**Background**
Packing halls and machine shops still stack cartons and load machines by hand. They need a six-axis collaborative robot arm with its own camera beside the tool, able to work next to people on a shared floor. We plan 500 arms a year. The maker is a machine builder with a light-metal foundry. It has no die-casting machine or permanent casting dies, and its assembly crew is small.

**Goals**
- Carry 25 kg at 1902 mm from the shoulder axis to the tool face, and 30 kg at the tool face when palletising. The centre of a 25 kg load may lie up to 150 mm beyond the tool face.
- Turn at least 320° each way at every joint but the elbow, which folds at least 145° each way.
- Turn at least 90°/s at base and shoulder, and 175°/s at the wrist.
- Return to a taught point within ±0.05 mm.
- Hold the load when power fails.
- Weigh no more than 81.6 kg.
- Let a fitter exchange one joint without dismantling the others.
- Cost no more than €20,000 in parts and labour.

**Constraints**
- The arm stands on a floor stand or hangs on a wall, on four M12 bolts on a 242 mm circle.
- Tools fit ISO 9409-1-50-4-M6, and draw up to 1.5 A at 24 V through M8 plugs.
- The existing control box gives 48 V DC: 40 A lasting, 100 A for two seconds. Typical draw is 600 W.
- IP65. No cable or hose may run outside the arm.
- No single electrical fault may keep the drives live after a stop.

The designer's answer:

**What the shoulder has to hold**

I start with the arm stretched out level. The payload alone puts 25 × 9.81 × 1.902 = 466 N m on the shoulder, J2. With the arm's own weight I estimate 865 N m, and 960 N m with 30 kg. At the elbow, J3, I estimate 320 and 370 N m. A 25 kg load centred 150 mm beyond the tool face adds 37 N m to each, which makes 902 and 357. On a wall the base joint, J1, lifts the arm too, so it gets the shoulder's gearing and motor.

**Where the fourth joint goes**

Both links hang beside the joints, so the elbow can fold past the upper arm. The upper arm runs 264 mm to one side of J1 and the forearm comes back to 82 mm.

J4 could sit at the wrist, parallel to the elbow, or at the elbow, rolling the forearm. At the wrist it would hold the overhung load at up to 347 mm, or 85 N m. With the wrist's own weight that leaves nothing on an 87 N m reducer, so it would need the next size. That reducer, its motor and its brake weigh 5.1 kg. Moved 795 mm outward, they add 40 N m at the shoulder: 960 becomes 1000, more than the 969 N m gear can run with. J4 therefore rolls the forearm from the elbow.

**Gears that fit between the foot bolts**

Strain wave gears give 160 to 1 in one stage and leave a hole for the wires. A closed unit of size 58 is about 240 mm across. With a 5.5 mm wall its barrel would reach a radius of 125.5 mm, over the bolts' centres at 121. J1 to J3 therefore take bare cup-type gear sets, each on its own crossed roller bearing. That keeps the shoulder barrel to Ø224 and the elbow to Ø158. J4 to J6 take closed units.

At each axis:
- **J1 and J2:** rated at 969 N m. The motor's lasting 10 N m gives 10 × 160 × 0.62 = 992. At 100°/s it turns at 2667 rpm, against 3300 without load.
- **J3:** rated at 382 N m against 370. Its motor gives 407.
- **J4:** rated at 178 N m against 85 from the load.
- **J5:** rated at 87 N m against 25 × 9.81 × 0.302 = 74.
- **J6:** rated at 31 N m, so a 25 kg load may lie 126 mm off its axis.

J1's bearing takes J2's torque as tilt. It allows 1860 N m, and the driver holds J2's peak to 1800.

A ratchet pin would be a lighter brake, but it lets the load drop before it catches. I use spring-applied discs. At J2, 12 N m through 160 to 1 holds 1920 N m, twice the largest load.

J5's brake gives 0.9 N m. Through 100 to 1 that would hold 90 N m against 74 from the load, too little against a dropped load. Judged by J3's brake, one of 1.5 N m would be about 67 mm across, and the pillars round it leave 58. J5's gear therefore also has 160 to 1, and the same brake holds 144 N m. At 180°/s its motor turns at 4800 rpm, against 6000 without load; reducer and brake are ordered for that speed.

Each joint has one encoder track on the motor and one on the output. At 19 bits, one step is 0.023 mm at full reach. A tube fixed to the output flange carries the output's angle back to the reader and keeps the wires off the fast shaft.

**Seven seams that open with two screws each**

Bolted flanges with sixteen screws would mean 112 screws over the seven seams. I use a clamp in two halves instead, closed by two screws, with one flank sloping at 20°. It presses two lips together over a diamond-coated shim. At the shoulder, 100 kN × 0.4 friction × 79 mm mean radius holds 3160 N m against the 1800 peak. The dowel only sets the zero. The clamps are 7075 plate, overaged to T7351: in the T6 temper it can crack under a lasting pull through the plate. The upper arm's root is bolted to the shoulder housing with sixteen M6, under a rubber collar.

**Castings, and what the cost aim decides**

Milled from solid, the shoulder housing would start as a block of about 224 × 236 × 262 mm, or 37 kg of aluminium. The cost aim rules that out, and there are no permanent dies. The housings, base and both arm tubes are therefore sand cast in A356 and heat treated, with 4 to 7 mm walls and 2 mm of stock on machined faces. Ribs tie the inner tower, which holds gear and motor, to the outer shell and lead the motor's heat out.

At its waist the upper arm is Ø128 with a 5 mm wall. Even the full 1800 N m would stress it to only 32 MPa, against a yield of about 165 for sand-cast A356-T6. Fatigue at its root and in the housings is still to be worked out.

The cost aim also makes joints share pieces. J1 and J2 have the same gear set, output flange, shaft, board and cap. J3 and J4 share shaft, board and cap, and J5 and J6 share a board. Output flanges, carriers and shafts are turned. Caps are moulded in PC-ABS, and the two larger sizes are used twice per arm.

Reducers, bearings, frameless motors, brakes, encoders, seals, sockets and the camera are bought. The output bearings of J1 to J3 are made to order.

**Wires that twist with the joints**

Power and data pass from board to board through the hollow joints, in seven replaceable sections. The camera's own pair runs past the boards. Lifting at full reach and speed, J2 draws about 865 × 1.745 / 0.62 / 48 = 51 A. With some 25 A at J3 and 15 A at the wrist, the total is 91 A of the box's 100 A, before the motors' and drives' own losses. At J6 a full turn has to be taken up in 160 mm of loose wire, so I treat the wrist sections as wear parts.

Two separate stop channels end in each drive: one cuts the gate drivers' supply, the other their enable. The tool board makes 24 V at 1.5 A behind an electronic fuse and feeds two M8 sockets.

**Keeping water out**

A lip seal runs on a hard-anodised land at each output. O-rings sit in the couplings, with rubber bands over the clamps. Soft 3 mm foam, squeezed to 2, seals the caps and the base cover.

**Building and opening it**

Each joint is built and run on the bench: stator, gear set with rotor, output flange, then brake, encoder and board from the cap side. The modules are then clamped together from the base outward, with the closed seam bands slipped over them first. The wires are threaded and plugged, the end module and camera go on, and bands, caps and base cover close the arm. To exchange a joint, the fitter takes off its cap, unplugs the wires, slides the bands aside and opens the seams on either side.

**Check against the brief**

- **25 kg at 1902 mm:** not shown yet. With the 150 mm overhang J2 bears 902 of 969 N m and J3 357 of 382, under a tenth in hand on an estimated arm weight. Both, and the 30 kg below, need new sums from weighed parts; if over, the gears must grow or I ask the buyer for less reach.
- **30 kg palletising:** to be tested. On a floor stand I estimate 960 of 969 N m at the tool face, too thin a margin to call met. At full stretch the load's centre may lie only 30 mm further out.
- **Travel:** met, ±360° against 320° and ±166° against 145° at the elbow, though a floor or wall blocks part of J2's swing. There are no hard stops; only the controller protects the wires from over-twisting. Both encoder tracks repeat after a full turn, so it must keep the count through a power cut, or stops have to be added.
- **Speed:** met, 100°/s against 90 at base and shoulder, 180 to 225°/s against 175 at the wrist. The gears' torque ratings hold at 2000 rpm on the motor, which is 75°/s at J1 to J3 and J5, so full load at full speed is for short moves only.
- **±0.05 mm, and contact forces beside people:** to be tested. At full reach, 100°/s moves the tool at 1.745 × 1.902 = 3.3 m/s, far too fast to strike anyone with 25 kg. Beside people the controller holds every point of arm and load to 0.25 m/s until contact tests set the final speed, which costs cycle time.
- **Holding without power:** met by the brakes' ratings at every joint. J3 holds 720 N m against 370, J4 450 against 85, and J5 144 against 74 from the load. J6 has the least in hand, 50 N m against 31.
- **Mass, 81.6 kg:** missed. I estimate 92 kg plus 0.6 kg of wire. The excess lies in the gears, bearings, motors and brakes of J1 to J3. Smaller ones would not carry the load, so I ask the buyer: may the arm weigh about 93 kg, or may it lift or reach less?
- **Joint exchange:** met in the layout. J2 also needs the sixteen flange screws undone, and J6 the eight long screws of the tool flange.
- **Cost:** not costed. Sand castings and shared pieces serve it. Before release I must price parts and labour against €20,000, and reckon the foundry's and crew's hours for 500 arms, or 4500 castings, a year.
- **Floor and wall:** the four M12 holes on 242 mm are met. On a wall J1 also carries the arm's sideways offset of up to 264 mm, so 30 kg at full stretch goes slightly over its 969 N m: missed there, and open until J1 gets a stronger gear or the buyer agrees to less reach with that load. J1's 1150 N m peak leaves less than 190 to accelerate, and J3's bearing, with its axis upright, takes 370 N m as tilt of the 450 allowed. Speeds and stops on a wall are to be tested.
- **Tool face:** met, with four M6 on 50 mm, a Ø63 boss, a Ø31.5 recess and a 6 mm pin hole. The tool supply is rated for 1.5 A at 24 V and is to be tested.
- **48 V supply:** about 91 A when lifting 25 kg at full reach and speed. With 30 kg it comes to about 100 A, and accelerating or turning J1 at the same time adds more, so the controller slows the joints before the draw passes 100 A: to be tested, like the 600 W typical draw. The missing losses, and a work cycle's average against the lasting 40 A, have to be worked out first.
- **IP65 and single-fault stop:** to be tested.
- **No outside cables:** met, all run inside joints, arm tubes and pod neck.

Three more weak spots remain. J1's bearing has only 3% in hand over J2's peak, before the arm's weight is added. I must work out both together, and lower J2's peak if they pass 1860 N m. The clamps bear a lasting pull through their plate, which even in the overaged temper still needs a long-term test against cracking. The camera pod stands 51 mm ahead of the tool face, so over that length a gripper must stay within about 54 mm of the tool axis on that side.

The model that follows is over the brief's mass, and on a wall it falls short with 30 kg at full stretch. Both wait for the buyer's answer.

design.py (build123d, millimetres) builds the pieces and their assembly, and ends with product, the parts list, where each made piece names the folder of its shop programs. Its other words: bodies: what moves as one, the first standing still; joins: how the copies of a body hold; joints: a tree, each at 0 in the pose drawn; couples: gears, screws, belts and cables; order: each copy with the way it comes from, and how far; show: about six seconds of the product at work; stands: false if it is held, hung or bolted down; mounted: what a wall, door or bench holds; carries: the load of its use; yearly: how many are made in a year; spec: the ratings, loads, sizes and flows of such a product; drives: what moves each axis; tools: tool points with their payload; unit: two parts of one bought reducer or screw; harnesses: wires and cables with their ends, holds and runs, cut to length. Part 1 of 4:

FILE: design.py
"""Six-axis collaborative arm, 25 kg at 1902 mm, with a camera beside its tool flange.

Six joint modules of four sizes are coupled by pilot, dowel and clamp. A module's own z is its axis, from the
seam at its output (z = 0) up to its cap, and its side branch points along +x.
"""

import functools
import math
from collections import defaultdict
from types import SimpleNamespace

from build123d import *


# ---------------------------------------------------------------- links and pose
BASE_HEIGHT = 100  # floor to the seam of J1
UPPER_ARM = 955  # J2 to J3
FOREARM = 795  # J3 to J5
TOOL = 152  # J5 to the tool face
POSE = (0, 45, 90, -28, 0, 28)  # J1 to J6, from the arm straight up
TRAVEL = (360, 360, 166, 360, 360, 360)  # each way
SPEED = (100, 100, 130, 195, 180, 225)  # degrees a second
PAYLOAD, PALLETISING = 25, 30
VOLTS, GEAR_EFFICIENCY = 48, 0.62

# ---------------------------------------------------------------- threads and fits
PITCH = {2: 0.4, 2.5: 0.45, 3: 0.5, 4: 0.7, 5: 0.8, 6: 1, 8: 1.25, 10: 1.5, 14: 2}
TAP_DRILL = {2: 1.6, 2.5: 2.05, 3: 2.5, 4: 3.3, 5: 4.2, 6: 5, 8: 6.8}
CLEARANCE = {2: 2.4, 2.5: 2.9, 3: 3.4, 4: 4.5, 5: 5.5, 6: 6.6, 8: 9, 10: 11, 14: 15.5}
COUNTERBORE = {2.5: 5, 3: 6, 4: 7.5, 5: 9, 6: 10.5, 8: 14}
CAP_HEAD = {2: (3.8, 1.5), 2.5: (4.5, 2), 3: (5.5, 2.5), 4: (7, 3), 5: (8.5, 4), 6: (10, 5), 8: (13, 6), 10: (16, 8), 14: (21, 12)}  # ISO 4762: head, key
BUTTON_HEAD = {3: (5.7, 2), 4: (7.6, 2.5), 5: (9.5, 3)}  # ISO 7380: head, key
SUNK_HEAD = 2.24  # ISO 10642: head over thread
POST_FLATS = {2.5: 5, 3: 5.5, 4: 7}  # hexagon standoffs
PLAY = 0.04  # off a spigot that centres in an H7 bore
BOND = 0.06  # glue line, on the diameter
STRETCH = 1.2
LEAD_IN = 0.5
SHIM = 0.15  # diamond-coated friction shims
FOAM_LEFT = 2 / 3  # of a foam gasket's thickness, once it is squeezed
SEALING_WASHER = {3: (6, 0.5), 4: (8, 0.8)}  # under the caps' screws: diameter, thickness

# ---------------------------------------------------------------- couplings between the links
# Two lips lie on a pilot and a dowel, with a friction shim between them. The halves of a clamp close over them, and its one sloping flank wedges them together:
# greased, and with 12, 4.2 and 1.7 N m on its screws, by 100, 50 and 24 kN. They would lift at 3950, 1360 and 470 N m, and with a friction of 0.4
# the shims alone slip at 3150, 1090 and 370, against the joints' peaks of 1800, 760 and 204. The dowel only sets the zero.
# Heights run from the seam: groove to the first lip's flat flank, face to its face, edge on to the sloping flank.
# draw: how far a clamp can close beyond its drawn place, which takes up 0.36, 0.33 and 0.29 of width; root: the radius in its groove's corners,
# which keeps them under 280 MPa; gap: between the halves' ends, which close by pi times the draw; grip: from the middle of that gap to a screw's head.
LARGE_COUPLING = SimpleNamespace(d=146, bore=136, pilot=8, neck=163, lip=171, groove=6, face=12, edge=4.5, width=22.5, draw=1, root=2.5, gap=3.2,
                                 m=8, screw=25, grip=12, screw_r=95.5, screw_z=11, notch=14.287, dowel=6, dowel_length=16, dowel_r=77.5)
MEDIUM_COUPLING = SimpleNamespace(d=100, bore=92, pilot=8, neck=113, lip=119, groove=4, face=8, edge=3.2, width=16, draw=0.9, root=1.8, gap=2.8,
                                  m=5, screw=16, grip=7.5, screw_r=66.5, screw_z=9.5, notch=9.525, dowel=4, dowel_length=10, dowel_r=53.5)
SMALL_COUPLING = SimpleNamespace(d=70, bore=63, pilot=7, neck=81, lip=86, groove=3, face=6.5, edge=2.5, width=12.5, draw=0.8, root=1.1, gap=2.5,
                                 m=4, screw=12, grip=5.5, screw_r=48.5, screw_z=7, notch=7.938, dowel=3, dowel_length=8, dowel_r=38)
FLANK, CLAMP_ROOM, BROKEN_EDGE = 20, 0.3, 0.4  # the flank's slope, the room beside a clamp's faces, and what deburring takes off an edge
PILOT_PLAY = 0.1  # the pilot only guides the faces together: their friction holds them
SOCKET_RELIEF = 1  # between a spigot's end and its socket's floor
SPIGOT_CHAMFER, COUPLING_CORD = 1, 1.5  # the chamfer squeezes an O-ring into the socket's corner by a fifth
SEAM_BAND = 2  # thickness of the rubber bands over the clamps

# ---------------------------------------------------------------- joint modules
RIM_SLANT, BAND_SLANT = 13, 20  # the cap's and the cap band's lower edges
BAND_WALL = 2.5
RIM_DROP, BAND_LIP = 1.5, 2.5  # the casting ends under the rim's line, and the band stands over it, round the cap's edge
CAP_GASKET, CAP_GASKET_OVER = 3, 2  # foam between rim and cap, so soft that it does not bow the cap: thickness, and width beyond the cap's wall
BLEND_SINK = 0.7  # the branch's blend ends this far under the barrel's skin
STOCK = 2  # on machined faces of castings
OUTPUT_SCREWS, SHAFT_SCREWS = 12, 6
BRAKE_ANGLES, PILLAR_ANGLES = (30, 150, 270), (0, 105, 255)
AIR_GAP = 0.6  # stator to rotor
BEARING_WIDTH, WAVE_HEIGHT = 7, 1.5
READER_ANGLE = 275  # where its lead comes up to the board
ENCODER_ROOM, ENCODER_GAP, RING_HUB = 8, 0.5, 4  # brake to reader, rings to reader, length of a hub with its set screws
SET_M, SET_SCREW, SET_ANGLES = 2.5, 4, (45, 135)
READER_M, READER_SCREW, READER_SCREWS = 2, 5, 3
CARRIER_LIP, CARRIER_GRIP, PILLAR_ENGAGED = 1, 2.5, 6  # over the guide bearing, under the screws' heads, and in the deck
BOARD, BOARD_SPACER, BOARD_RIM, BOARD_HOLE = 1.6, 6, 5, 14  # thickness, height over the carrier, edge beyond the screws, hole for the bus
HEAT_PAD_T, HEAT_PAD_LEFT = 2, 0.8  # a soft pad on the transistors' tops leads their heat into the carrier

# Closed reducers that lift the arm would be wider than its barrels. J1 to J3 have bare cup-type gear sets instead, and output bearings of their own
# Gear set: teeth's pitch circle, cup's wall, boss with its bore and thickness, depth from the boss's face to the circular spline, that one's width, cam inside the wave bearing.
# Crossed roller bearing: web under the boss, rollers' circle and size, width. Ratings 55 and 103 kN, for a tilt of 1860 N m; and 21 and 37 kN, for 450 N m.
# The nose bearing takes the wave generator's thrust both ways, between shoulders and snap rings. grooves: those of the rings SW on the hub and SB in the bore.
CUP_58 = SimpleNamespace(pitch=147, wall=0.8, boss=92.8, bore=46, boss_t=5.8, depth=48, width=25, cam=110, m=14, screw=25, circle=70, plate=4,
                         web=16.5, race=160, roller=10, race_width=20.5, spacer_bore=175, nose=(45, 58, 7), nose_type="6809", grooves=(43.5, 59.5), neck_bore=40)
CUP_40 = SimpleNamespace(pitch=102, wall=0.6, boss=64, bore=32, boss_t=4, depth=34, width=17, cam=76, m=10, screw=16, circle=50, plate=3,
                         web=10, race=100, roller=6, race_width=12, spacer_bore=119, nose=(30, 42, 7), nose_type="6806", grooves=(28.8, 43.2), neck_bore=26.5)
CUP_SCREWS, CUP_PILOT, RUNNING_GAP, GREASE_COVER = 8, 3, 0.5, 1.52
SNAP_RING, SNAP_GROOVE, SNAP_GAP = (2.3, 1.5), 1.6, 8  # the flat wire's width and thickness, the groove's width, between the ends
SNAP_LAND = 4  # from the nose bearing to the end of its seat
V_RING, V_RING_STRETCH = (5, 9), 0.022  # section and fitted height

JOINT_SIZES = dict(  # J2, J3, J5, J6; J1 and J4 follow from J2 and J3
    name=("Shoulder", "Elbow", "Wrist", "Hand"),
    unit=("Shoulder", "Elbow", "Wrist", "Hand"),  # names the housing, the reducer and the motor
    # housing
    neck=(212, 152, 120, 90),  # diameter at the output
    body=(224, 158, 124, 104),  # at the crease
    top=(214, 150, 120, 102),  # at the rim
    neck_z=(23, 16.5, 13, 10),
    crease_z=(90, 50, 45, 60),
    rim_z=(262, 165, 147, 139),  # on the axis
    branch=(200, 148, 110, 120),  # diameter at the branch's end
    branch_z=(140, 93, 72, 84),
    branch_x=(124, 89, 78, 98),
    flare=(0.35, 0.1, 0.1, 0),  # how much fuller than a tangent the blend leaves the branch's end
    blend_foot=(9, 1.5, 1.5, 1.5),  # the blend ends so far above the neck's end
    heavy=(True, False, False, False),  # its output stands, and its housing turns
    wall=(5.5, 4.5, 4, 4),
    rib=(9.5, 9, 10, 9),
    seat_ring=(15, 16, 14, 11),  # height of the ring that the reducer is screwed to
    deck=(12, 10.5, 10.5, 10.5),
    lead_slot=(12, 12, 8, 6),  # for the motor's leads, between centres
    lead_width=(19.05, 14.287, 14.287, 14.287),  # one pass of a 3/4 or 9/16 inch cutter
    coupling=(LARGE_COUPLING, MEDIUM_COUPLING, SMALL_COUPLING, SMALL_COUPLING),  # on the branch
    takes_tube=(False, True, True, False),  # the branch has the socket for a tube's pilot, and no pilot of its own
    socket=(LARGE_COUPLING, MEDIUM_COUPLING, SMALL_COUPLING, None),  # in the output flange
    # cap
    cap=(203, 143, 116, 98),  # diameter of its face
    cap_z=(294, 192, 170, 161),
    cap_edge=(8, 4, 4, 4),
    cap_wall=(3, 2.5, 2.5, 2.5),
    band=(23, 12, 11, 9),  # width of the cap band, on the axis
    notch_angles=((39, 85, 143, 217, 275, 321), *[(39, 143, 217, 321)] * 3),
    notch=(10, 7.5, 7.5, 7),
    post_r=(92, 64.5, 51.5, 42),
    post_m=(4, 3, 3, 3),
    post=(80, 50, 50, 50),
    # output flange
    ring=(0, 4, 2.5, 3),  # the bright ring at the seam
    output_z=(34, 25, 22, 16),  # the reducer's output face
    tube_seat=(32, 24, 20, 14),  # the cable tube's shoulder
    shim=(SHIM, SHIM, 0, 0),  # friction shim on that face
    seal=((180, 200, 10), (130, 145, 7), (100, 114, 7), (72, 84, 5)),  # lip seal: shaft, seat, width
    seal_z=(24, 17.5, 14, 12.5),
    # strain wave reducer of the high torque series: a gear set with its circular spline ground and drilled to order, or a closed hollow unit
    cup=(CUP_58, CUP_40, None, None),
    gear=(58, 40, 25, 17),
    ratio=(160, 160, 160, 100),  # at J5 it lets a brake that fits between the pillars hold twice the load
    rated=(969, 382, 87, 31),  # running without end at 2000 rpm
    peak=(1800, 760, 204, 70),  # repeated, at each start and stop; at J2 and J3 the driver sets the limit, and the gears bear 2392 and 841
    gear_grams=((2320, 420, 2100), (860, 150, 700), (1150, 400, 190), (560, 190, 110)),
    flange=(198, 142, 110, 80),
    flange_t=(84, 54.5, 9, 7),  # seat to the screws' heads
    flange_circle=(185, 129, 102, 74),
    flange_screws=(24, 16, 12, 12),
    flange_m=(6, 6, 4, 3),
    flange_screw=(100, 65, 16, 12),
    gear_body=(160, 115, 90, 64),  # the bore behind the seat
    gear_front=(None, None, 21, 20),  # output face to seat; that of a gear set follows from its sizes
    gear_back=(3, 2.5, 27.5, 28.5),  # seat to the body's end
    gear_length=(97, 66.5, 55.5, 56.5),
    gear_bore=(52, 36, 29, 19),
    gear_shaft=(None, None, 35, 24),
    output=(159, 99, 76, 54),
    output_circle=(120, 80, 57, 40),
    output_m=(8, 5, 4, 3),
    output_screw=(20, 12, 10, 10),
    output_grip=(9, 5, 4.5, 5.5),  # flange under these screws' heads
    input_end=(70, 54, 42, 34),  # that of J6 is ordered 2 over its catalogue size, with M2.5 on a wider circle
    input_pilot=(3, 2, 3, 3),  # how far the motor shaft reaches over that end
    input_circle=(61, 45, 35.5, 28),
    input_m=(4, 4, 3, 2.5),
    input_screw=(60, 30, 20, 20),
    input_grip=(54, 25, 15.5, 15.5),  # motor shaft under these screws' heads
    # frameless motor on catalogue laminations, stacked and wound to order
    stator=(136, 110, 85, 60),
    stack=(50, 20, 13, 10),
    winding=(6.5, 6, 5.5, 4.5),  # each end winding's height
    stator_rim=(2.8, 2.5, 2.2, 1.8),
    stator_bore=(94, 79, 63, 43),
    rotor_bore=(72, 62, 51, 33),
    slots=(24, 24, 18, 18),
    poles=(28, 28, 20, 20),
    motor_torque=(10, 4.1, 1.4, 0.5),  # lasting; 2.8 times as much for seconds
    motor_rpm=(3300, 4400, 6000, 4800),  # without load, at 48 V; the joints' top speeds take four fifths of it
    motor_grams=((2500, 1120), (790, 320), (335, 120), (140, 55)),
    # motor shaft, brake, encoders and cable tube
    bearing=("6810", "6807", "6805", "6804"),
    journal=(50, 35, 25, 20),
    bearing_seat=(65, 47, 37, 32),
    shaft_bore=(40, 27, 19, 16),
    hub=(49, 34, 24, 19.5),
    hub_flats=(46, 32, 22.5, 18.5),
    shaft_end=(45, 31, 22, 18),
    brake=(120, 96, 56, 56),
    brake_t=(28, 13, 13, 13),
    brake_circle=(110, 88, 49, 49),
    brake_m=(4, 3, 3, 3),
    brake_screw=(35, 20, 20, 20),
    brake_torque=(12, 4.5, 0.9, 0.5),
    brake_grams=((1500, 180), (480, 65), (160, 22), (165, 20)),
    tube=(38.1, 25.4, 17.462, 14.287),  # drawn tube in inch sizes
    tube_wall=(3, 2.2, 1.7, 1.3),
    tube_ease=(1, 0.7, 0.5, 0.3),
    tube_end=(36, 24, 16.5, 13.5),
    press=(0.08, 0.06, 0.05, 0.045),  # of that end in the output flange, which is warmed for it
    reader=(72, 57, 52, 52),  # the encoder's board, which lies in a recess of the carrier
    guide=((45, 55, 6), (30, 37, 4), (25, 32, 4), (25, 32, 4)),  # bearing between the output's ring and the carrier: bore, outside, width
    guide_type=("6709", "6706", "6705", "6705"),
    pillar_d=(11.112, 11.112, 7.938, 7.938),
    pillar_m=(4, 4, 3, 3),
    # drive board
    board_r=(67, 55, 32, 32),  # circle of the board's outer screws
    board_angles=((30, 150, 210, 330), *[(30, 330)] * 3),
    bundle=(10, 7.5, 5, 5),  # bore of the grommet in the board
    poles_in=(6, 6, 4, 4),  # contacts for each side of the supply
    poles_out=(6, 4, 2, 2),
    bus_amps=(40, 20, 6.3, 6.3),  # that the board passes on, and the fuse that guards it
    phases=("UUUUVVVVWWWW", "UUVVWW", "UVW", "UVW"),  # on the motor's terminals
    phase_gauge=(14, 14, 16, 20),
    lead_angles=((223, 137), (205, 155), (205, 153), (205, 153)),  # where the brake's and the thermistor's leads come up
    terminals_x=(-60, -45, -31, -31),  # the motor's
    supply_in=((4, 54, 270), (25, 0, 0), (20, 0, 0), (20, 0, 0)),  # a socket's x and y, and the way that its mouth looks
    supply_out=((54, 0, 0), (3, -38, 90), (9, -12.8, 180), (9, -12.8, 180)),
    link=((25, -35, 180), (22, 30, 0), (5, 19, 0), (5, 19, 0)),  # x, y and turn of the middle between the signals' two sockets
    bridge_x=(-38, -27, -18.5, -18.5),  # the row of transistors, under the board
    transistor=(2.3, 1, 1, 1),  # their height
    heat_pad=((12, 68), (7, 40), (5, 28), (5, 28)),
)


def joint_size(column, **changes):
    """One column of JOINT_SIZES, with the heights that follow from it."""
    j = type("JointSize", (), {name: values[column] for name, values in JOINT_SIZES.items()} | changes)
    if j.cup:
        j.cup_z = j.output_z + j.cup.web
        j.spline_z = j.cup_z + j.cup.depth
        j.cover_z = j.spline_z + j.cup.width
        j.nose_z = j.spline_z + SNAP_LAND
        j.nose_top = j.nose_z + j.cup.nose[2]
    j.mouth = j.flange + (0 if j.cup else 1)  # the housing's bore, which centres a gear set and its bearing, and clears a unit
    j.seat_z = j.cover_z + GREASE_COVER if j.cup else j.output_z + j.gear_front
    j.input_z = j.output_z - 1 + j.gear_length
    j.rotor_z = j.input_z + 2
    j.stack_z = j.rotor_z + 2
    j.rotor_top = j.stack_z + j.stack + 2
    j.shaft_face = j.input_z + j.input_grip
    j.bearing_z = j.stack_z + j.stack + j.winding + (1.5 if j.heavy else 2)
    j.deck_z = j.bearing_z + j.deck
    j.brake_top = j.deck_z + j.brake_t
    j.reader_z = j.brake_top + ENCODER_ROOM
    j.carrier_z, j.guide_z = j.reader_z + 0.5, j.reader_z + 2
    j.carrier_top = j.guide_z + j.guide[2] + CARRIER_LIP
    j.board_z = j.carrier_top + BOARD_SPACER
    j.pad_z = j.board_z - j.transistor - HEAT_PAD_LEFT * HEAT_PAD_T
    j.pillar_r, j.pillar = round(j.brake + j.pillar_d) / 2 + 1, j.carrier_z - j.deck_z
    j.cut_z = j.rim_z - RIM_DROP
    j.lip_z, j.edge_z = j.cut_z + BAND_LIP, j.cut_z + FOAM_LEFT * CAP_GASKET
    j.notch_z = j.deck_z + j.post + j.cap_wall
    j.web_z = j.socket.face + j.socket.pilot + SOCKET_RELIEF if j.socket else -MODULE_PILOT  # the output flange's outer face
    j.tube_bore = j.tube - 2 * j.tube_wall
    j.band_r = j.neck / 2 - SEAM_BAND  # the clamp, or at J6 the output flange, under its band
    j.tube_z = j.tube_seat - math.ceil(j.tube_end / 2)
    return j


# ---------------------------------------------------------------- base
BASE_BOTTOM, BASE_WALL = 224, 7
FOOT, FOOT_T, FOOT_EDGE = 244, 14, 2
LOBE_R, LOBE_WIDTH, LOBE_ROOT = 132, 54, 96
LOBE_ANGLES = (45, 135, 225, 315)
FOOT_CIRCLE, FOOT_HOLE = 242, 13  # for M12
PIN_R, PIN_ASIDE, PIN_HOLE = 122, 22, 6
SCALLOP = 22  # room for a bolt's head and socket
BOLT_SEAT, BOLT_SEAT_DEPTH = 21, 1.5  # spot face for a hard washer ISO 7092, under a bolt at 50 N m
EARTH_Z, EARTH_SPOT = 57, 11
TIE_POST_R, TIE_POST_ANGLE, TIE_POST_Z, TIE_POST, TIE_POST_SEAT = 75, 140, 95, 40, 8  # its clip takes the pull off the socket's wires
CLIP_BORE, CLIP_WALL, CLIP_WIDTH, CLIP_REACH = 10, 1, 8, 10
BASE_COVER, COVER_T, COVER_DEPTH, COVER_CIRCLE, COVER_SCREWS = 218, 2.28, 5, 208, 6  # inside the bolts' holes
LEDGE_BORE, LEDGE_Z, BASE_GASKET, BASE_GASKET_T = 186, 13, 199, 3  # the cover presses a foam ring onto a ledge
INLET_X, INLET_Z, INLET_PAD, INLET_HOLE, INLET_SCREWS = 114, 48, 54, 32, 38  # M40 flange socket at the back
INLET_FLANGE, INLET_FLANGE_T, INLET_DEPTH = 48, 4, 18

# ---------------------------------------------------------------- arm tubes: (radius, distance from the joint at the root)
UPPER_ARM_SKIN = ((82, 150), (73, 270), (64, 560), (68, 750), (74, 850))
FOREARM_SKIN = ((75, 93), (64, 255), (56, 445), (53.5, 600), (55, 704.5))
UPPER_ARM_WALL, FOREARM_WALL = 5, 4.5
ROOT_FLANGE, ROOT_T = 200, 13  # the upper arm's flange under the collar
ROOT_CIRCLE, ROOT_SCREWS, ROOT_M, ROOT_SCREW, ROOT_SUNK = 183, 16, 6, 25, 0.3
ROOT_PILOT, ROOT_PILOT_T, ROOT_BORE, ROOT_RING, ROOT_NECK = 160, 4, 150, 22, 6
COLLAR, COLLAR_WALL, COLLAR_FROM, COLLAR_KNEE, COLLAR_TO = 204, 2, 132, 139.5, 153

# ---------------------------------------------------------------- end module: depths below the seam of J6
MODULE, MODULE_BORE, MODULE_LENGTH, MODULE_PILOT = 88, 63, 53, 3
MODULE_CIRCLE, MODULE_SCREWS = 72, 8
MODULE_CORD, MODULE_CHAMFER = 1, 1.4  # an O-ring round each pilot lies in the bore's chamfer
LIGHT_RING, LIGHT_RING_BORE, LIGHT_RING_SEAT = 3.8, 82, 4
STRIP_SEAT, STRIP_WIDTH, STRIP_T, STRIP_HOLE, STRIP_HOLE_LEAN = 79, 3, 1.2, 2.5, 20  # the lamp strip under the ring
FLANGE_PLATE, FLANGE_GRIP = 9, 4.5
ISO_FACE, ISO_RECESS, ISO_RECESS_DEPTH, ISO_CIRCLE, ISO_M, ISO_PIN, ISO_PIN_DEPTH = 63, 31.5, 6, 50, 6, 6, 7  # ISO 9409-1-50-4-M6
BUTTON_Z, BUTTON_M, BUTTON_PITCH = 29, 12, 0.75
PILOT_LAMP_Z, PILOT_LAMP, PILOT_LAMP_ANGLE = 43, 3, 260
PORT_Z, PORT_M, PORT_PITCH = (26, 41), 10, 0.75  # M8 tool sockets on the far side
FITTING = 12  # how far button, lamp and sockets go into the wall
SPOT_DEPTH, BUTTON_SPOT, PORT_SPOT = 0.8, 15.5, 14  # flat seats for their seals
TOOL_BOARD, TOOL_BOARD_R, TOOL_BOARD_ANGLES, TOOL_BOARD_POST = 61, 26.5, (45, 180, 315), 6
MODULE_DOWEL, MODULE_DOWEL_R = 3, 36

# ---------------------------------------------------------------- camera pod: z from its seam, toward its back
POD_X, POD_Z = 77, 54  # its seam's middle: beside J6, and below the seam of J6
POD_HOOD = ((0, 46, 62, 12), (18, 44.5, 60, 12), (32, 39, 54, 12), (41, 29, 43, 11), (45, 16, 28, 7))  # z, depth, width, corner
POD_NOSE = ((0, 46, 62, 12), (-30, 43.5, 59.5, 10.5), (-62, 39, 55, 7))
POD_WALL, POD_PLATE = 2, 3.04
POD_GASKET, NECK_GASKET = 1.5, 2  # foam strips at both ends of the nose and round the neck
POD_POSTS, POD_POST = (25, 41), 60
LENS_HOLE, WINDOW = 17, 22
NECK_WIDTH, NECK_HEIGHT, NECK_X = 26, 30, -12
SHUT_OFF, SHUT_OFF_SINK, SHUT_OFF_FLARE = 3.5, 0.1, 30  # lean of the edges of the hood's notch, their depth in the skin at the seam, and their bevel
NECK_SCREW_Y, NECK_SCREW_Z, NECK_HOLE, NECK_HOLE_Z = 7, 23, 9, 13
DECK_FRONT, DECK_BACK = 2, 3  # the bracket's deck on either side of the seam
HOOD_BOSSES, CAMERA_SCREWS = ((14, 11), (14, -11)), ((0, 11), (0, -11))
CAMERA_HOLE = 12
POD_BUTTON_X, POD_BUTTON_Z, POD_BUTTON_SEAT, POD_BUTTON_LEAN, POD_BUTTON_GRIP = -3, 16, 30.7, 4, 2.85
POD_PAD = ((0, 28, 62.6, 5), (18, 23.5, 61.2, 3), (32, 15, 55.6, 3), (41, 6, 42.5, 2))  # the raised teardrop round the button
DIMPLE, DIMPLE_DEPTH, DIMPLE_Y, DIMPLE_Z, DIMPLE_LEAN = 3, 0.2, 28.2, 31, 20  # in the teardrop's tip; its depth is without the drill's point

LARGE, MEDIUM, SMALL, MINI = map(joint_size, range(4))
# J1 takes all the torque of J2 as tilt, and on a wall it lifts the arm itself, so it has the same bearing, gear set and motor; its driver sets
# its peak, and its branch runs flush into the neck of J2. J4 lifts no arm, and has a closed unit and a smaller motor.
TURRET = joint_size(0, unit="Turret", branch=LARGE.neck - 2, flare=0.1, peak=1150)
ROLL = joint_size(1, unit="Roll", takes_tube=False, seat_ring=17, output_z=26, cup=None, gear=32, ratio=100, rated=178, peak=433, gear_grams=(2500, 850, 380),
                  flange_t=11, flange_circle=132, flange_screws=12, flange_m=5, flange_screw=20, gear_front=25, gear_back=32.5, gear_length=65.5, gear_shaft=44, output=97, output_circle=72,
                  stator=100, stator_bore=75, motor_torque=3.2, motor_rpm=4200, motor_grams=(590, 230))
JOINTS = (TURRET, LARGE, MEDIUM, ROLL, SMALL, MINI)
TOOL_FACE = TOOL - MINI.branch_z
UP = (Align.CENTER, Align.CENTER, Align.MIN)
DOWN = (Align.CENTER, Align.CENTER, Align.MAX)


# ================================================================ features that many pieces share
def tan(angle):
    return math.tan(math.radians(angle))


def polar(r, angle):
    return r * math.cos(math.radians(angle)), r * math.sin(math.radians(angle))


def around(count, start=0):
    return [start + k * 360 / count for k in range(count)]


def ring_of(r, angles, z, down=False):
    """Places on a circle round z, looking up or down."""
    return [Pos(*polar(r, a), z) * Rot(180 * down, 0, 0) for a in angles]


def radial(r, angle, z):
    """A place on a cylinder round z, looking outward."""
    return Rot(0, 0, angle) * Pos(r, 0, z) * Rot(0, 90, 0)


def slanted(z, angle):
    """The plane through the axis at z that rises toward +x."""
    return Plane(Pos(0, 0, z) * Rot(0, -angle, 0))


def section(*corners):
    """A half section to revolve. Corners are (r, z) or (r, z, fillet); a list of (r, z) is a smooth curve."""
    with BuildSketch(mode=Mode.PRIVATE) as sketch:
        with BuildLine():
            ends = [(c[0], c[-1]) if isinstance(c, list) else (c[:2], c[:2]) for c in corners]
            for corner, (_, end), (start, _) in zip(corners, ends, ends[1:] + ends[:1]):
                if isinstance(corner, list):
                    Spline(corner)
                if math.dist(end, start) > 1e-6:
                    Line(end, start)
        make_face()
        for r, z, radius in (c for c in corners if isinstance(c, tuple) and len(c) == 3):
            fillet(sketch.vertices().sort_by_distance((r, z, 0))[0], radius)
    return Plane.XZ * sketch.sketch


def annulus(bore, outside, low, high):
    return section((bore / 2, low), (outside / 2, low), (outside / 2, high), (bore / 2, high))


@functools.cache
def stepped_hole(*steps):
    """What a hole takes away below its mouth: steps of (diameter, depth)."""
    tops = [0] + [depth for _, depth in steps]
    with BuildPart() as hole:
        revolve(section((0, 0), *[(d / 2, -z) for (d, depth), top in zip(steps, tops) for z in (top, depth)], (0, -tops[-1])), Axis.Z)
    return hole.part


def tap_depths(m, engaged):
    """Depth of thread and of drill for a screw that goes in so far."""
    thread = math.ceil(2 * (engaged + 1.5 * PITCH[m])) / 2
    return thread, thread + math.ceil(3 * PITCH[m]) / 2


def tapped_hole(m, engaged):
    thread, drill = tap_depths(m, engaged)
    return stepped_hole((m, thread), (TAP_DRILL[m], drill))


def reamed_hole(d, depth):
    return stepped_hole((d, depth), (round(d - 0.2, 1), depth + 0.6))


def holes(hole, places):
    return [place * hole for place in places]


def dowel_depth(c):
    return c.dowel_length / 2 + 0.5


def dowel_socket(c):
    return Pos(c.dowel_r, 0, c.face + SHIM) * Rot(180, 0, 0)


def dowel_hole(c, place, loose=False):
    """The dowel is pressed into the flat lip, and slips into the sloping one."""
    return place * dowel_socket(c) * reamed_hole(c.dowel + 0.03, dowel_depth(c)) if loose else place * Pos(c.dowel_r, 0, c.face) * reamed_hole(c.dowel, c.dowel_length / 2)


def countersink(m, sunk):
    return SUNK_HEAD * m + 2 * sunk


def sunk_hole(m, sunk, depth):
    mouth, r = countersink(m, sunk) / 2, CLEARANCE[m] / 2
    with BuildPart() as hole:
        revolve(section((0, 1), (mouth + 1, 1), (r, r - mouth), (r, -depth), (0, -depth)), Axis.Z)
    return hole.part


def flank(c, r):
    return r, c.face + c.edge + (c.lip / 2 - r) * tan(FLANK)


def flat_lip(c):
    """(r, z) from the seam to the face."""
    return [(c.neck / 2, 0), (c.neck / 2, c.groove), (c.lip / 2, c.groove), (c.lip / 2, c.face)]


def sloping_lip(c):
    """(r, z) from the face to the shoulder beyond the clamp."""
    return [(c.lip / 2, c.face + SHIM), flank(c, c.lip / 2), flank(c, c.neck / 2), (c.neck / 2, c.width)]


def spigot_outline(c, way=1):
    """(r, z) from the face to the end of the pilot, which stands up or down the coupling's z."""
    r = (c.d - PILOT_PLAY) / 2
    return [(r, c.face + SHIM * (way < 0)), (r, c.face + way * (c.pilot - SPIGOT_CHAMFER)), (r - SPIGOT_CHAMFER, c.face + way * c.pilot)]


def socket_outline(c, way=1):
    """(r, z) from the face to the floor of the pilot's socket."""
    face = c.face + SHIM * (way > 0)
    return [(c.d / 2 + LEAD_IN, face), (c.d / 2, face + way * LEAD_IN), (c.d / 2, c.face + way * (c.pilot + SOCKET_RELIEF))]


def clamp_outlines(c, outside, ring):
    """(r, z) of a clamp from the seam up: its outside, with the bright ring beside the band, and its groove."""
    r, seat, low, high = outside / 2, outside / 2 - SEAM_BAND, CLAMP_ROOM, c.width - CLAMP_ROOM
    bore, floor = c.neck / 2 + c.draw, c.lip / 2 - BROKEN_EDGE + c.draw + c.root
    return ([(r, low), (r, ring), (seat, ring)] if ring else [(seat, low)]) + [(seat, high)], [(bore, low), (bore, c.groove), (floor, c.groove, c.root), (*flank(c, floor), c.root), flank(c, bore), (bore, high)]


def clamp_places(c):
    """The seat of a screw's head at one end of a half, and the thread's mouth at the other."""
    return Pos(c.screw_r, c.grip, c.screw_z) * Rot(-90, 0, 0), Pos(-c.screw_r, c.gap / 2, c.screw_z) * Rot(90, 0, 0)


def clamp_engaged(c):
    """How far a screw goes into the other half once the gap has closed."""
    return c.screw - c.grip + c.gap / 2


def make_clamp(c, outside, ring):
    """One of two like halves."""
    (skin, groove), (head, thread) = clamp_outlines(c, outside, ring), clamp_places(c)
    with BuildPart() as clamp:
        revolve(section(*skin, *groove[::-1]), Axis.Z)
        split(bisect_by=Plane.ZX.offset(c.gap / 2))
        with BuildSketch(Plane(head)):
            with Locations((c.notch / 2, 0)):
                SlotCenterToCenter(c.notch, c.notch)
        extrude(amount=outside / 2, mode=Mode.SUBTRACT)
        add([head * stepped_hole((CLEARANCE[c.m], c.grip)), thread * tapped_hole(c.m, clamp_engaged(c))], mode=Mode.SUBTRACT)
    return clamp.part


# ================================================================ joint housings
ROOT_ANGLES, ROOT_ENGAGED = around(ROOT_SCREWS, 180 / ROOT_SCREWS), ROOT_SCREW + ROOT_SUNK - ROOT_T


def barrel_r(j, z):
    """The barrel's skin: a hollow neck up to the crease, then a slight crown."""
    if z < j.crease_z:
        return j.neck / 2 + (j.body - j.neck) / 2 * (max(z - j.neck_z, 0) / (j.crease_z - j.neck_z)) ** 2
    return j.body / 2 + (j.top - j.body) / 2 * ((z - j.crease_z) / (j.rim_z - j.crease_z)) ** 2


def barrel_curve(j, low, high, out=0):
    return [(barrel_r(j, z) + out, z) for z in (low + (high - low) * k / 6 for k in range(7))]


def cast_top(j):
    """Height of the casting, which is square until the rim is cut."""
    return math.ceil(j.rim_z + j.top / 2 * tan(RIM_SLANT)) + STOCK


def branch_place(j):
    """The coupling on a housing's branch: z outward, x toward the cap."""
    return Location(Plane((j.branch_x, 0, j.branch_z), x_dir=(0, 0, 1), z_dir=(1, 0, 0)))


@functools.cache
def branch_blend(j, inset=0, short=0):
    """The branch, lofted from its round end to a saddle that meets the barrel's skin at a tangent; with inset, the room inside it."""
    end_r, count = j.branch / 2 - inset, 36
    above = min(0.65 * j.branch, j.rim_z - j.band + j.top / 2 * tan(BAND_SLANT) - 3 - j.branch_z) - inset
    below = min(0.65 * j.branch, j.branch_z - j.neck_z - j.blend_foot) - inset
    ribs = []
    for angle in around(count, 90):
        c, s = polar(1, angle)
        z = j.branch_z + s * (above if s > 0 else below)
        r = barrel_r(j, z) - inset - BLEND_SINK * (3 if inset else 1)
        saddle = Vector(r * math.sqrt(1 - (0.97 * c) ** 2), 0.97 * r * c, z)
        end = Vector(j.branch_x - short, end_r * c, j.branch_z + end_r * s)
        knee = Vector((r * r - saddle.Y * end.Y) / saddle.X, end.Y, end.Z)  # where the branch's wall meets the barrel's tangent
        x = min(max(knee.X, saddle.X + 0.4 * (end.X - saddle.X) * c * c), saddle.X + 0.75 * (end.X - saddle.X))
        if abs(c) > 0.01:
            knee = Vector(x, (r * r - x * saddle.X) / saddle.Y, end.Z)
        knee += (saddle - knee) * j.flare
        curve = [end * (1 - t) ** 2 + knee * 2 * t * (1 - t) + saddle * t * t for t in (0, 0.2, 0.4, 0.6, 0.8, 1)]
        ribs.append(curve + [Vector(0, 0.8 * saddle.Y, j.branch_z + 0.8 * (z - j.branch_z))])
    rings = [Wire([Edge.make_spline(list(points), periodic=True, parameters=list(range(count + 1)))]) for points in zip(*ribs)]
    return Solid(Shell([Face(rings[0]), *Shell.make_loft(rings[:-1]).faces(), *Shell.make_loft(rings[-2:], True).faces(), Face(rings[-1])])).fix()


@functools.cache
def housing_skin(j):
    with BuildPart() as skin:
        revolve(section((0, j.neck_z), barrel_curve(j, j.neck_z, j.crease_z), barrel_curve(j, j.crease_z, cast_top(j)), (0, cast_top(j))), Axis.Z)
        add(branch_blend(j))
    return skin.part


def housing_bore(j):
    """(r, z) from the mouth to the deck: seal, reducer's seat and pilot, stator, end winding, rear bearing, shaft."""
    seal_end, gear_end, stack_top = j.seal_z + j.seal[2], j.seat_z + j.gear_back + 2, j.stack_z + j.stack
    winding_r = j.stator / 2 - j.stator_rim + 1 * (j.stator_rim > 2) + 0.6 * (j.stator_rim < 2)
    steps = [(j.seal[1] / 2, j.neck_z, seal_end, LEAD_IN), (j.mouth / 2, seal_end, j.seat_z, 0.3), (j.gear_body / 2, j.seat_z, gear_end, LEAD_IN), ((j.stator + BOND) / 2, gear_end, stack_top, LEAD_IN),
             (winding_r, stack_top, j.bearing_z, 0), (j.bearing_seat / 2, j.bearing_z, j.bearing_z + BEARING_WIDTH + WAVE_HEIGHT, LEAD_IN),
             (j.bearing_seat / 2 - 3, j.bearing_z + BEARING_WIDTH + WAVE_HEIGHT, j.deck_z + STOCK + 1, 0)]
    return [p for r, low, high, lead in steps for p in ([(r + lead, low), (r, low + lead)] if lead else [(r, low)]) + [(r, high)]]


def deck_r(j):
    """Radius of the tower's top, which carries brake and boards."""
    return j.stator / 2 + j.wall + 1


def faced_r(j):
    """Deck and ribs are faced to this radius."""
    return j.post_r + POST_FLATS[j.post_m] * 0.6 + 0.2


@functools.cache
def housing_room(j, flanged=False):
    """The cored room between the shell and the tower that holds reducer and motor, open to the cap and the branch."""
    c, top = j.coupling, cast_top(j)
    floor, step, rib_top = j.seat_z + j.seat_ring, j.seat_z + j.gear_back + 2, j.deck_z + STOCK - 0.5
    sleeve_r, low_r = j.gear_body / 2 + j.wall if step > floor else deck_r(j), j.mouth / 2 + j.wall
    with BuildPart() as room:
        revolve(section((0, floor), barrel_curve(j, floor, top + 1, -j.wall), (0, top + 1)), Axis.Z)
        if flanged:
            with Locations(branch_place(j) * Pos(0, 0, -ROOT_RING)):
                Cone(j.branch / 2 - j.wall, j.branch / 2 - j.wall - 2, j.branch_x / 2, align=DOWN)
        else:
            add(branch_blend(j, j.wall + (3 if j.branch > j.body else 0.5), 2 * j.wall))
        with Locations(branch_place(j) * Pos(0, 0, c.face + c.pilot + 1)):
            Cylinder((ROOT_PILOT / 2 - STOCK) if flanged else c.bore / 2, c.face + c.pilot + 1 + ROOT_RING + 2, align=DOWN)
        shoulder = [(sleeve_r, step + j.wall), (deck_r(j), step + j.wall + max(0.4 * (sleeve_r - deck_r(j)), 3), 4)] if sleeve_r > deck_r(j) else []
        revolve(section((0, 0), (low_r, 0), (low_r, floor + 0.5), (sleeve_r, floor + 0.5, 3), *shoulder, (deck_r(j), j.deck_z + STOCK), (0, j.deck_z + STOCK)), Axis.Z, mode=Mode.SUBTRACT)
        with BuildSketch(Plane.XY.offset(floor - 1)):  # ribs tie the tower to the shell, lead the motor's heat out and carry the cap's posts
            with Locations([Rot(0, 0, a) for a in j.notch_angles if 80 < a < 280]):
                Rectangle(j.body / 2, j.rib, align=(Align.MIN, Align.CENTER))
            with Locations([Rot(0, 0, a) * Pos(j.pillar_r / 2, 0) for a in PILLAR_ANGLES]):  # bosses under the pillars
                SlotCenterToCenter(j.pillar_r, j.pillar_d + 1)
        extrude(amount=rib_top - floor + 1, mode=Mode.SUBTRACT)
        with BuildSketch(Plane.XY.offset(rib_top)):  # those on the branch's side are bridges
            with Locations([Rot(0, 0, a) for a in j.notch_angles if not 80 < a < 280]):
                Rectangle(j.body, j.rib, align=(Align.MIN, Align.CENTER))
        extrude(amount=-(STOCK + 4.5 * j.post_m), mode=Mode.SUBTRACT)
    return room.part


def lead_slot_ends(j):
    """Inner and outer x of the slot that lets the motor's leads out of the tower."""
    inner = -(j.stator / 2 - j.stator_rim - 3)
    return inner, inner - j.lead_width


def deck_holes(j):
    """(thread, length engaged, radius, angles) for the brake, the carrier's pillars and the cap's posts."""
    return [(j.brake_m, j.brake_screw - j.brake_t, j.brake_circle / 2, BRAKE_ANGLES), (j.pillar_m, PILLAR_ENGAGED, j.pillar_r, PILLAR_ANGLES), (j.post_m, 2 * j.post_m, j.post_r, j.notch_angles)]


def make_housing(j, flanged=False):
    """T-shaped casting. Its branch ends in a lip for a clamp, or at J2 in a face for the upper arm's flange."""
    c, branch = j.coupling, branch_place(j)
    with BuildPart() as housing:
        add(housing_skin(j))
        if not flanged:
            end = flat_lip(c) + ([] if j.takes_tube else spigot_outline(c))
            revolve(branch * section((0, 0), *end, (0, end[-1][1])), Axis(branch))
        if j.takes_tube:
            recess = socket_outline(c, -1)
            revolve(branch * section((0, c.face), *recess, (0, recess[-1][1])), Axis(branch), mode=Mode.SUBTRACT)
        add(housing_room(j, flanged), mode=Mode.SUBTRACT)
        split(bisect_by=slanted(j.cut_z, RIM_SLANT), keep=Keep.BOTTOM)
        bore = housing_bore(j)
        revolve(section((0, j.neck_z), *bore, (0, bore[-1][1])), Axis.Z, mode=Mode.SUBTRACT)
        with Locations((0, 0, j.deck_z)):
            Cylinder(faced_r(j), STOCK + 1, align=UP, mode=Mode.SUBTRACT)
        inner, outer = lead_slot_ends(j)
        with BuildSketch(Plane.XY.offset(j.stack_z + j.stack + 0.5)):
            with Locations(((inner + outer) / 2, 0)):
                SlotOverall(j.lead_slot + inner - outer, inner - outer, rotation=90)
        extrude(amount=j.deck_z - j.stack_z - j.stack, mode=Mode.SUBTRACT)
        cuts = holes(tapped_hole(j.flange_m, j.flange_screw - j.flange_t), seat_screws(j, j.seat_z, down=True))
        for m, engaged, r, angles in deck_holes(j):
            cuts += holes(tapped_hole(m, engaged), ring_of(r, angles, j.deck_z))
        if flanged:
            r = ROOT_PILOT / 2
            revolve(branch * section((0, 0), (r + LEAD_IN, 0), (r, -LEAD_IN), (r, -ROOT_PILOT_T - 1), (0, -ROOT_PILOT_T - 1)), Axis(branch), mode=Mode.SUBTRACT)
            cuts += holes(tapped_hole(ROOT_M, ROOT_ENGAGED), [branch * p for p in ring_of(ROOT_CIRCLE / 2, ROOT_ANGLES, 0)])
            cuts += [branch * Pos(ROOT_CIRCLE / 2, 0, 0) * reamed_hole(c.dowel, c.dowel_length / 2)]
        else:
            cuts += [dowel_hole(c, branch)]
        add(cuts, mode=Mode.SUBTRACT)
    return housing.part


# ================================================================ caps and bands
def cap_r(j, z):
    """The cap's side, a cone from the housing's lowest rim to the face."""
    low = j.rim_z - j.top / 2 * tan(RIM_SLANT)
    return j.cap / 2 + (barrel_r(j, low) - j.cap / 2) * (j.cap_z - z) / (j.cap_z - low)


def cap_notch(j, grow=0):
    """A screw's notch in the cap's edge, with draft; grown by the wall, the well round it."""
    with BuildPart() as notch:
        for z in (j.notch_z - grow, j.cap_z + 1):
            width = j.notch + 2 * 0.8 * grow + 2 * (z - j.notch_z) * tan(2)
            with BuildSketch(Plane.XY.offset(z)):
                with Locations((j.post_r + j.notch, 0)):
                    SlotCenterToCenter(2 * j.notch, width)
        loft(ruled=True)
    return [Rot(0, 0, a) * notch.part for a in j.notch_angles]


@functools.cache
def cap_body(j, inset=0):
    """The cap as a solid, before its rim is cut; with inset, the room inside it."""
    low = j.rim_z - j.top / 2 * tan(RIM_SLANT) - 5
    with BuildPart() as body:
        revolve(section((0, low), (cap_r(j, low) - inset, low), (cap_r(j, j.cap_z - inset) - inset, j.cap_z - inset, j.cap_edge - inset), (0, j.cap_z - inset)), Axis.Z)
        add(cap_notch(j, inset), mode=Mode.SUBTRACT)
    return body.part


def make_cap(j):
    with BuildPart() as cap:
        add(cap_body(j))
        add(cap_body(j, j.cap_wall), mode=Mode.SUBTRACT)
        split(bisect_by=slanted(j.edge_z, RIM_SLANT))
        add(holes(stepped_hole((CLEARANCE[j.post_m], j.cap_wall)), ring_of(j.post_r, j.notch_angles, j.notch_z)), mode=Mode.SUBTRACT)
    return cap.part


def cap_edge(j):
    """The oval just inside the cap's slanted edge: how far its middle lies up the slope, its length and its width."""
    r, taper, (run, rise) = cap_r(j, j.edge_z) - 0.3, cap_r(j, 0) - cap_r(j, 1), polar(1, RIM_SLANT)
    high, low = r / (run + taper * rise), r / (run - taper * rise)
    return (high - low) / 2, round(high + low, 1), round(2 * r, 1)


def gasket_place(j):
    """On the housing's rim, under the middle of the cap's edge."""
    return slanted(j.cut_z, RIM_SLANT).location * Pos(cap_edge(j)[0], 0, 0)


def make_cap_gasket(j):
    _, length, width = cap_edge(j)
    rim = j.cap_wall + CAP_GASKET_OVER
    with BuildPart() as gasket:
        with BuildSketch():
            SlotOverall(length, width)
            SlotOverall(length - 2 * rim, width - 2 * rim, mode=Mode.SUBTRACT)
        extrude(amount=CAP_GASKET)
    return gasket.part


def band_heights(j):
    return j.rim_z - j.band - j.body / 2 * tan(BAND_SLANT) - 3, cast_top(j) + 3


def band_opening(j):
    """The room for gasket and cap inside the lip of a large band, which covers the rim where the cap is narrower."""
    _, length, width = cap_edge(j)
    with BuildPart() as opening:
        with BuildSketch(gasket_place(j)):
            SlotOverall(length + 2 * LEAD_IN, width + 2 * LEAD_IN)
        extrude(amount=BAND_LIP + 1, dir=(0, 0, 1))
    return opening.part


def band_seat(j, out=-STRETCH / 2, up=0):
    """The barrel up to its rim, at the band's free size."""
    low, high = band_heights(j)
    with BuildPart() as seat:
        revolve(section((0, low), barrel_curve(j, low, high, out), (0, high)), Axis.Z)
        split(bisect_by=slanted(j.cut_z + up, RIM_SLANT), keep=Keep.BOTTOM)
    return seat.part


def make_cap_band(j):
    """Wedge-shaped rubber band, stretched round the housing's rim. It centres the cap's gasket and keeps jets of water off it."""
    with BuildPart() as band:
        add(band_seat(j, BAND_WALL, BAND_LIP))
        split(bisect_by=slanted(j.rim_z - j.band, BAND_SLANT))
        add([band_seat(j), band_opening(j)] if j.heavy else band_seat(j, up=BAND_LIP), mode=Mode.SUBTRACT)
    return band.part


def make_band(outside, thickness, width):
    """Flat rubber ring that is stretched over a clamp."""
    with BuildPart() as band:
        with BuildSketch():
            Circle(outside / 2)
            Circle(outside / 2 - thickness - STRETCH / 2, mode=Mode.SUBTRACT)
        extrude(amount=width)
    return band.part


def band_width(j):
    return j.neck_z - j.ring - 0.5


def collar_outlines():
    """(r, z) of the collar's outside and inside, from its rim to its lip on the tube."""
    r, seat, lip = COLLAR / 2, (ROOT_FLANGE - STRETCH) / 2, UPPER_ARM_SKIN[0][0] - 0.1
    return [(r + 0.2, COLLAR_FROM), (r, COLLAR_KNEE, 2), (lip + 1, COLLAR_TO), (lip, COLLAR_TO)], [(seat, COLLAR_FROM), (seat, COLLAR_KNEE - 1.5), (lip, COLLAR_TO - COLLAR_WALL)]

def make_collar():
    outside, inside = collar_outlines()
    with BuildPart() as collar:
        revolve(section(*outside, *inside[::-1]), Axis.Z)
    return collar.part


def flange_outlines(j):
    """(r, z) of the output flange, each from the outside inward: its rim (from the seam up), its face on the reducer, its outer face."""
    land, face, bore = j.seal[0] / 2, j.output_z - j.shim, j.tube_end / 2
    top = face if j.cup else j.output_z + 2
    if j.socket:
        rim = sloping_lip(j.socket)
    else:
        collar = j.seal[1] / 2 - 0.5
        rim = [(j.neck / 2 - 0.3, 0), (j.neck / 2, 0.3), (j.neck / 2, j.ring), (j.band_r, j.ring), (j.band_r, j.neck_z - 0.5), (collar, j.neck_z - 0.5), (collar, j.seal_z - 0.5)]
    rim += [(land, rim[-1][1]), (land, top - 3 * LEAD_IN), (land - LEAD_IN, top)]  # the seal runs on the hard anodised land
    if j.cup:  # a spigot centres it in the bearing
        r, end, throat = (j.cup.bore - PLAY) / 2, j.output_z + CUP_PILOT, j.cup.neck_bore / 2
        inner = [(r, face), (r, end - LEAD_IN), (r - LEAD_IN, end), (throat, end)]
    else:  # a recess centres it on the unit
        throat = j.gear_shaft / 2 + 1.5
        inner = [(j.output / 2 + LEAD_IN, top), (j.output / 2, top - LEAD_IN), (j.output / 2, face), (throat, face)]
    inner += [(throat, j.tube_seat), (bore + 0.3, j.tube_seat), (bore, j.tube_seat - 0.3), (bore, min(j.tube_z, j.web_z))]
    if j.socket:
        outer = socket_outline(j.socket) + [(bore + 5, j.web_z), (bore + 5, j.tube_z)]
    else:
        r = (MODULE_BORE - PLAY) / 2
        outer = [(r, 0), (r, j.web_z + LEAD_IN), (r - LEAD_IN, j.web_z)]
    return rim, inner, outer


def make_output_flange(j):
    rim, inner, outer = flange_outlines(j)
    with BuildPart() as flange:
        revolve(section(*rim, *inner, *outer[::-1]), Axis.Z)
        screw = stepped_hole((COUNTERBORE[j.output_m], j.output_z - j.output_grip - j.web_z), (CLEARANCE[j.output_m], j.output_z - j.web_z))
        cuts = holes(screw, ring_of(j.output_circle / 2, around(OUTPUT_SCREWS, 15), j.web_z, down=True))
        if j.socket:
            cuts += [dowel_hole(j.socket, Location(), loose=True)]
        else:
            cuts += holes(tapped_hole(4, 7.5), ring_of(MODULE_CIRCLE / 2, around(MODULE_SCREWS, 22.5), 0, down=True))
            cuts += holes(tapped_hole(3, 6), ring_of(TOOL_BOARD_R, TOOL_BOARD_ANGLES, j.web_z, down=True))
            cuts += holes(reamed_hole(MODULE_DOWEL, 4), ring_of(MODULE_DOWEL_R, [180], 0, down=True))
        add(cuts, mode=Mode.SUBTRACT)
    return flange.part


def seat_screws(j, z, down=False):
    return ring_of(j.flange_circle / 2, around(j.flange_screws), z, down)


def cup_screws(j, z):
    return ring_of(j.cup.circle / 2, around(CUP_SCREWS), z)


def spacer_sizes(j):
    """Bore, outside and length of the ring between output bearing and circular spline."""
    return j.cup.spacer_bore, j.flange - RUNNING_GAP, j.spline_z - j.output_z - j.cup.race_width


def make_gear_spacer(j):
    bore, outside, length = spacer_sizes(j)
    with BuildPart() as spacer:
        revolve(annulus(bore, outside, 0, length), Axis.Z)
        with Locations(seat_screws(j, length)):
            Hole(CLEARANCE[j.flange_m] / 2)
    return spacer.part


def snap_groove(j, in_bore):
    """Radii of seat and floor, and z of both sides: under the nose bearing in the wave generator, or over it on the hub."""
    middle = j.nose_z - SNAP_RING[1] / 2 if in_bore else j.nose_top + SNAP_RING[1] / 2
    return j.cup.nose[in_bore] / 2, j.cup.grooves[in_bore] / 2, middle - SNAP_GROOVE / 2, middle + SNAP_GROOVE / 2


def hub_outlines(j):
    """(r, z) of the gear hub, each from an end to its plate's rim: the neck with the nose bearing's seat, and the spigot."""
    g = j.cup
    seat, spigot, rim = (g.nose[0] - PLAY / 2) / 2, (g.bore - PLAY / 2) / 2, g.boss / 2 + 1
    low, under, top = j.cup_z - CUP_PILOT, j.cup_z + g.boss_t, j.nose_top + SNAP_LAND
    return ([(seat - LEAD_IN, top), (seat, top - LEAD_IN), (seat, j.nose_z), (seat + 1.5, j.nose_z), (seat + 1.5, under + g.plate), (rim, under + g.plate)],
            [(spigot - LEAD_IN, low), (spigot, low + LEAD_IN), (spigot, under), (rim - 1.5, under), (rim, under + 1.5)])


def make_gear_hub(j):
    """Centres the flexspline on the output bearing, spreads its screws' load, and carries the wave generator's nose bearing."""
    (neck, spigot), r, (seat, floor, *sides) = hub_outlines(j), j.cup.neck_bore / 2, snap_groove(j, in_bore=False)
    with BuildPart() as hub:
        revolve(section(*neck, *spigot[::-1], (r, spigot[0][1]), (r, neck[0][1])), Axis.Z)
        revolve(annulus(2 * floor, 2 * seat, *sides), Axis.Z, mode=Mode.SUBTRACT)
        with Locations(cup_screws(j, neck[-1][1])):
            Hole(CLEARANCE[j.cup.m] / 2)
    return hub.part


def make_grease_cover(j):
    """Clamped over the circular spline. A V-ring runs on it and keeps the gears' grease from the motor."""
    with BuildPart() as cover:
        with BuildSketch():
            Circle((j.flange - RUNNING_GAP) / 2)
            Circle(j.input_end / 2 + 1, mode=Mode.SUBTRACT)
            with PolarLocations(j.flange_circle / 2, j.flange_screws):
                Circle(CLEARANCE[j.flange_m] / 2, mode=Mode.SUBTRACT)
        extrude(amount=GREASE_COVER)
    return cover.part


def shaft_outlines(j):
    """(r, z) of the motor shaft from the reducer's end: outside, and the recess that centres it."""
    low, top, collar = j.input_z - j.input_pilot, j.brake_top + 0.5 + RING_HUB, max(j.rotor_bore, j.input_end + 2) / 2 + 2
    steps = [((j.rotor_bore - BOND) / 2, j.rotor_z, j.shaft_face), (j.journal / 2 + 1.25, j.shaft_face, j.bearing_z), (j.journal / 2 + 0.01, j.bearing_z, j.bearing_z + BEARING_WIDTH + 1),
             ((j.hub - PLAY) / 2, j.bearing_z + BEARING_WIDTH + 1, j.brake_top + 0.5), ((j.shaft_end - PLAY / 2) / 2, j.brake_top + 0.5, top)]
    outside = [(collar, low), (collar, j.rotor_z), steps[0][:2]]
    for (r, _, end), after in zip(steps, steps[1:] + [(steps[-1][0] - 0.3,)]):  # each seat ends in a lead-in
        outside += [(r, end - LEAD_IN), *[(r - LEAD_IN, end)] * (r - after[0] > 2), (after[0], end)] if end != j.bearing_z else [(r, end), (after[0], end)]
    return outside, [(j.input_end / 2 + LEAD_IN, low), (j.input_end / 2, low + LEAD_IN), (j.input_end / 2, j.input_z), (j.shaft_bore / 2, j.input_z)]


def make_motor_shaft(j):
    outside, recess = shaft_outlines(j)
    with BuildPart() as shaft:
        revolve(section(*outside, (j.shaft_bore / 2, outside[-1][1]), *recess[::-1]), Axis.Z)
        with Locations([Rot(0, 0, a) * Pos((j.hub_flats - PLAY) / 2, 0, j.deck_z) for a in (0, 180)]):  # flats that drive the brake's hub
            Box(5, j.hub, j.brake_t + ENCODER_ROOM, align=(Align.MIN, Align.CENTER, Align.MIN), mode=Mode.SUBTRACT)
        add(holes(stepped_hole((CLEARANCE[j.input_m], j.shaft_face - j.input_z)), ring_of(j.input_circle / 2, around(SHAFT_SCREWS), j.shaft_face)), mode=Mode.SUBTRACT)
    return shaft.part


def tube_ends(j):
    """(r, z) of the cable tube's turned ends: the one pressed into the flange, and the one for the encoder's ring."""
    low, high, top = (j.tube_end + j.press) / 2, (j.tube_end - PLAY / 2) / 2, j.carrier_top + RING_HUB
    return ([(low - 0.3, j.tube_z), (low, j.tube_z + 0.8), (low, j.tube_seat), (j.tube / 2, j.tube_seat)],
            [(high - 0.3, top), (high, top - 0.3), (high, j.brake_top + 4), (j.tube / 2, j.brake_top + 4)])


def make_cable_tube(j):
    low, high = tube_ends(j)
    r, bottom, top, ease = j.tube_bore / 2, low[0][1], high[0][1], j.tube_ease
    with BuildPart() as tube:
        revolve(section(*low, *high[::-1], (r + ease, top), (r, top - ease), (r, bottom + ease), (r + ease, bottom)), Axis.Z)
    return tube.part


def make_pillar(j):
    with BuildPart() as pillar:
        revolve(annulus(CLEARANCE[j.pillar_m], j.pillar_d, 0, j.pillar), Axis.Z)
    return pillar.part


def board_screws(j):
    """Two stand at the ends of the heat pad, so that it cannot bow the board."""
    return [(j.bridge_x, side * (j.heat_pad[1] / 2 + 8)) for side in (-1, 1)] + [polar(j.board_r, a) for a in j.board_angles]


def reader_screws(j):
    return [polar(j.reader / 2 - 2.5, a) for a in around(READER_SCREWS)]


def carrier_bore(j):
    """(r, z) from the carrier's underside: the reader's recess, the guide bearing's seat, and the lip over it."""
    recess, seat, top = j.reader_z + BOARD - j.carrier_z, j.guide[1] / 2, j.carrier_top - j.carrier_z
    return [(j.reader / 2 + 0.3, 0), (j.reader / 2, 0.3), (j.reader / 2, recess), (seat + 0.3, recess), (seat, recess + 0.3), (seat, top - CARRIER_LIP), (seat - 1, top - CARRIER_LIP), (seat - 1, top)]


def make_carrier(j):
    """Holds the reader true to the output's ring, carries the board, and leads the transistors' heat down the pillars."""
    bore = carrier_bore(j)
    top = bore[-1][1]
    with BuildPart() as carrier:
        revolve(section(*bore, (j.board_r + BOARD_RIM, top), (j.board_r + BOARD_RIM, 0)), Axis.Z)
        with Locations((j.bridge_x, 0, top)):
            Box(*j.heat_pad, j.pad_z - j.carrier_top, align=UP)
        with Locations(ring_of(j.pillar_r, PILLAR_ANGLES, top)):
            CounterBoreHole(CLEARANCE[j.pillar_m] / 2, COUNTERBORE[j.pillar_m] / 2, top - CARRIER_GRIP)
        with Locations(board_screws(j)):
            Hole(3 / 2)
        with Locations(reader_screws(j)):
            Hole(READER_M / 2)
    return carrier.part


# ================================================================ base
def base_r(z):
    return BASE_BOTTOM / 2 + (LARGE.neck - BASE_BOTTOM) / 2 * (z - FOOT_T) / (BASE_HEIGHT - FOOT_T)


def foot_outline(z, grow):
    with BuildSketch(Plane.XY.offset(z), mode=Mode.PRIVATE) as foot:
        Circle(FOOT / 2 + grow)
        with Locations([Rot(0, 0, a) for a in LOBE_ANGLES]):
            root, tip = BASE_BOTTOM / 2 - 2 + grow, LOBE_R + grow
            Polygon((root, -LOBE_ROOT / 2 - grow), (tip, -LOBE_WIDTH / 2 - grow), (tip, LOBE_WIDTH / 2 + grow), (root, LOBE_ROOT / 2 + grow), align=None)
        fillet(foot.vertices().filter_by(lambda v: abs(v.Y) > 1), 12)
    return foot.sketch


def base_room(stock=0):
    c, knee = LARGE_COUPLING, BASE_HEIGHT - 20
    top = BASE_HEIGHT + c.face + c.pilot + stock + 1
    with BuildPart() as room:
        revolve(section((0, -STOCK), (LEDGE_BORE / 2, -STOCK), (LEDGE_BORE / 2, LEDGE_Z), (BASE_BOTTOM / 2 - BASE_WALL, FOOT_T + 6, 3), (base_r(knee) - BASE_WALL, knee, 12), (c.bore / 2 - STOCK, BASE_HEIGHT - 3, 3), (c.bore / 2 - 1.5 * STOCK, top), (0, top)), Axis.Z)
    return room.part
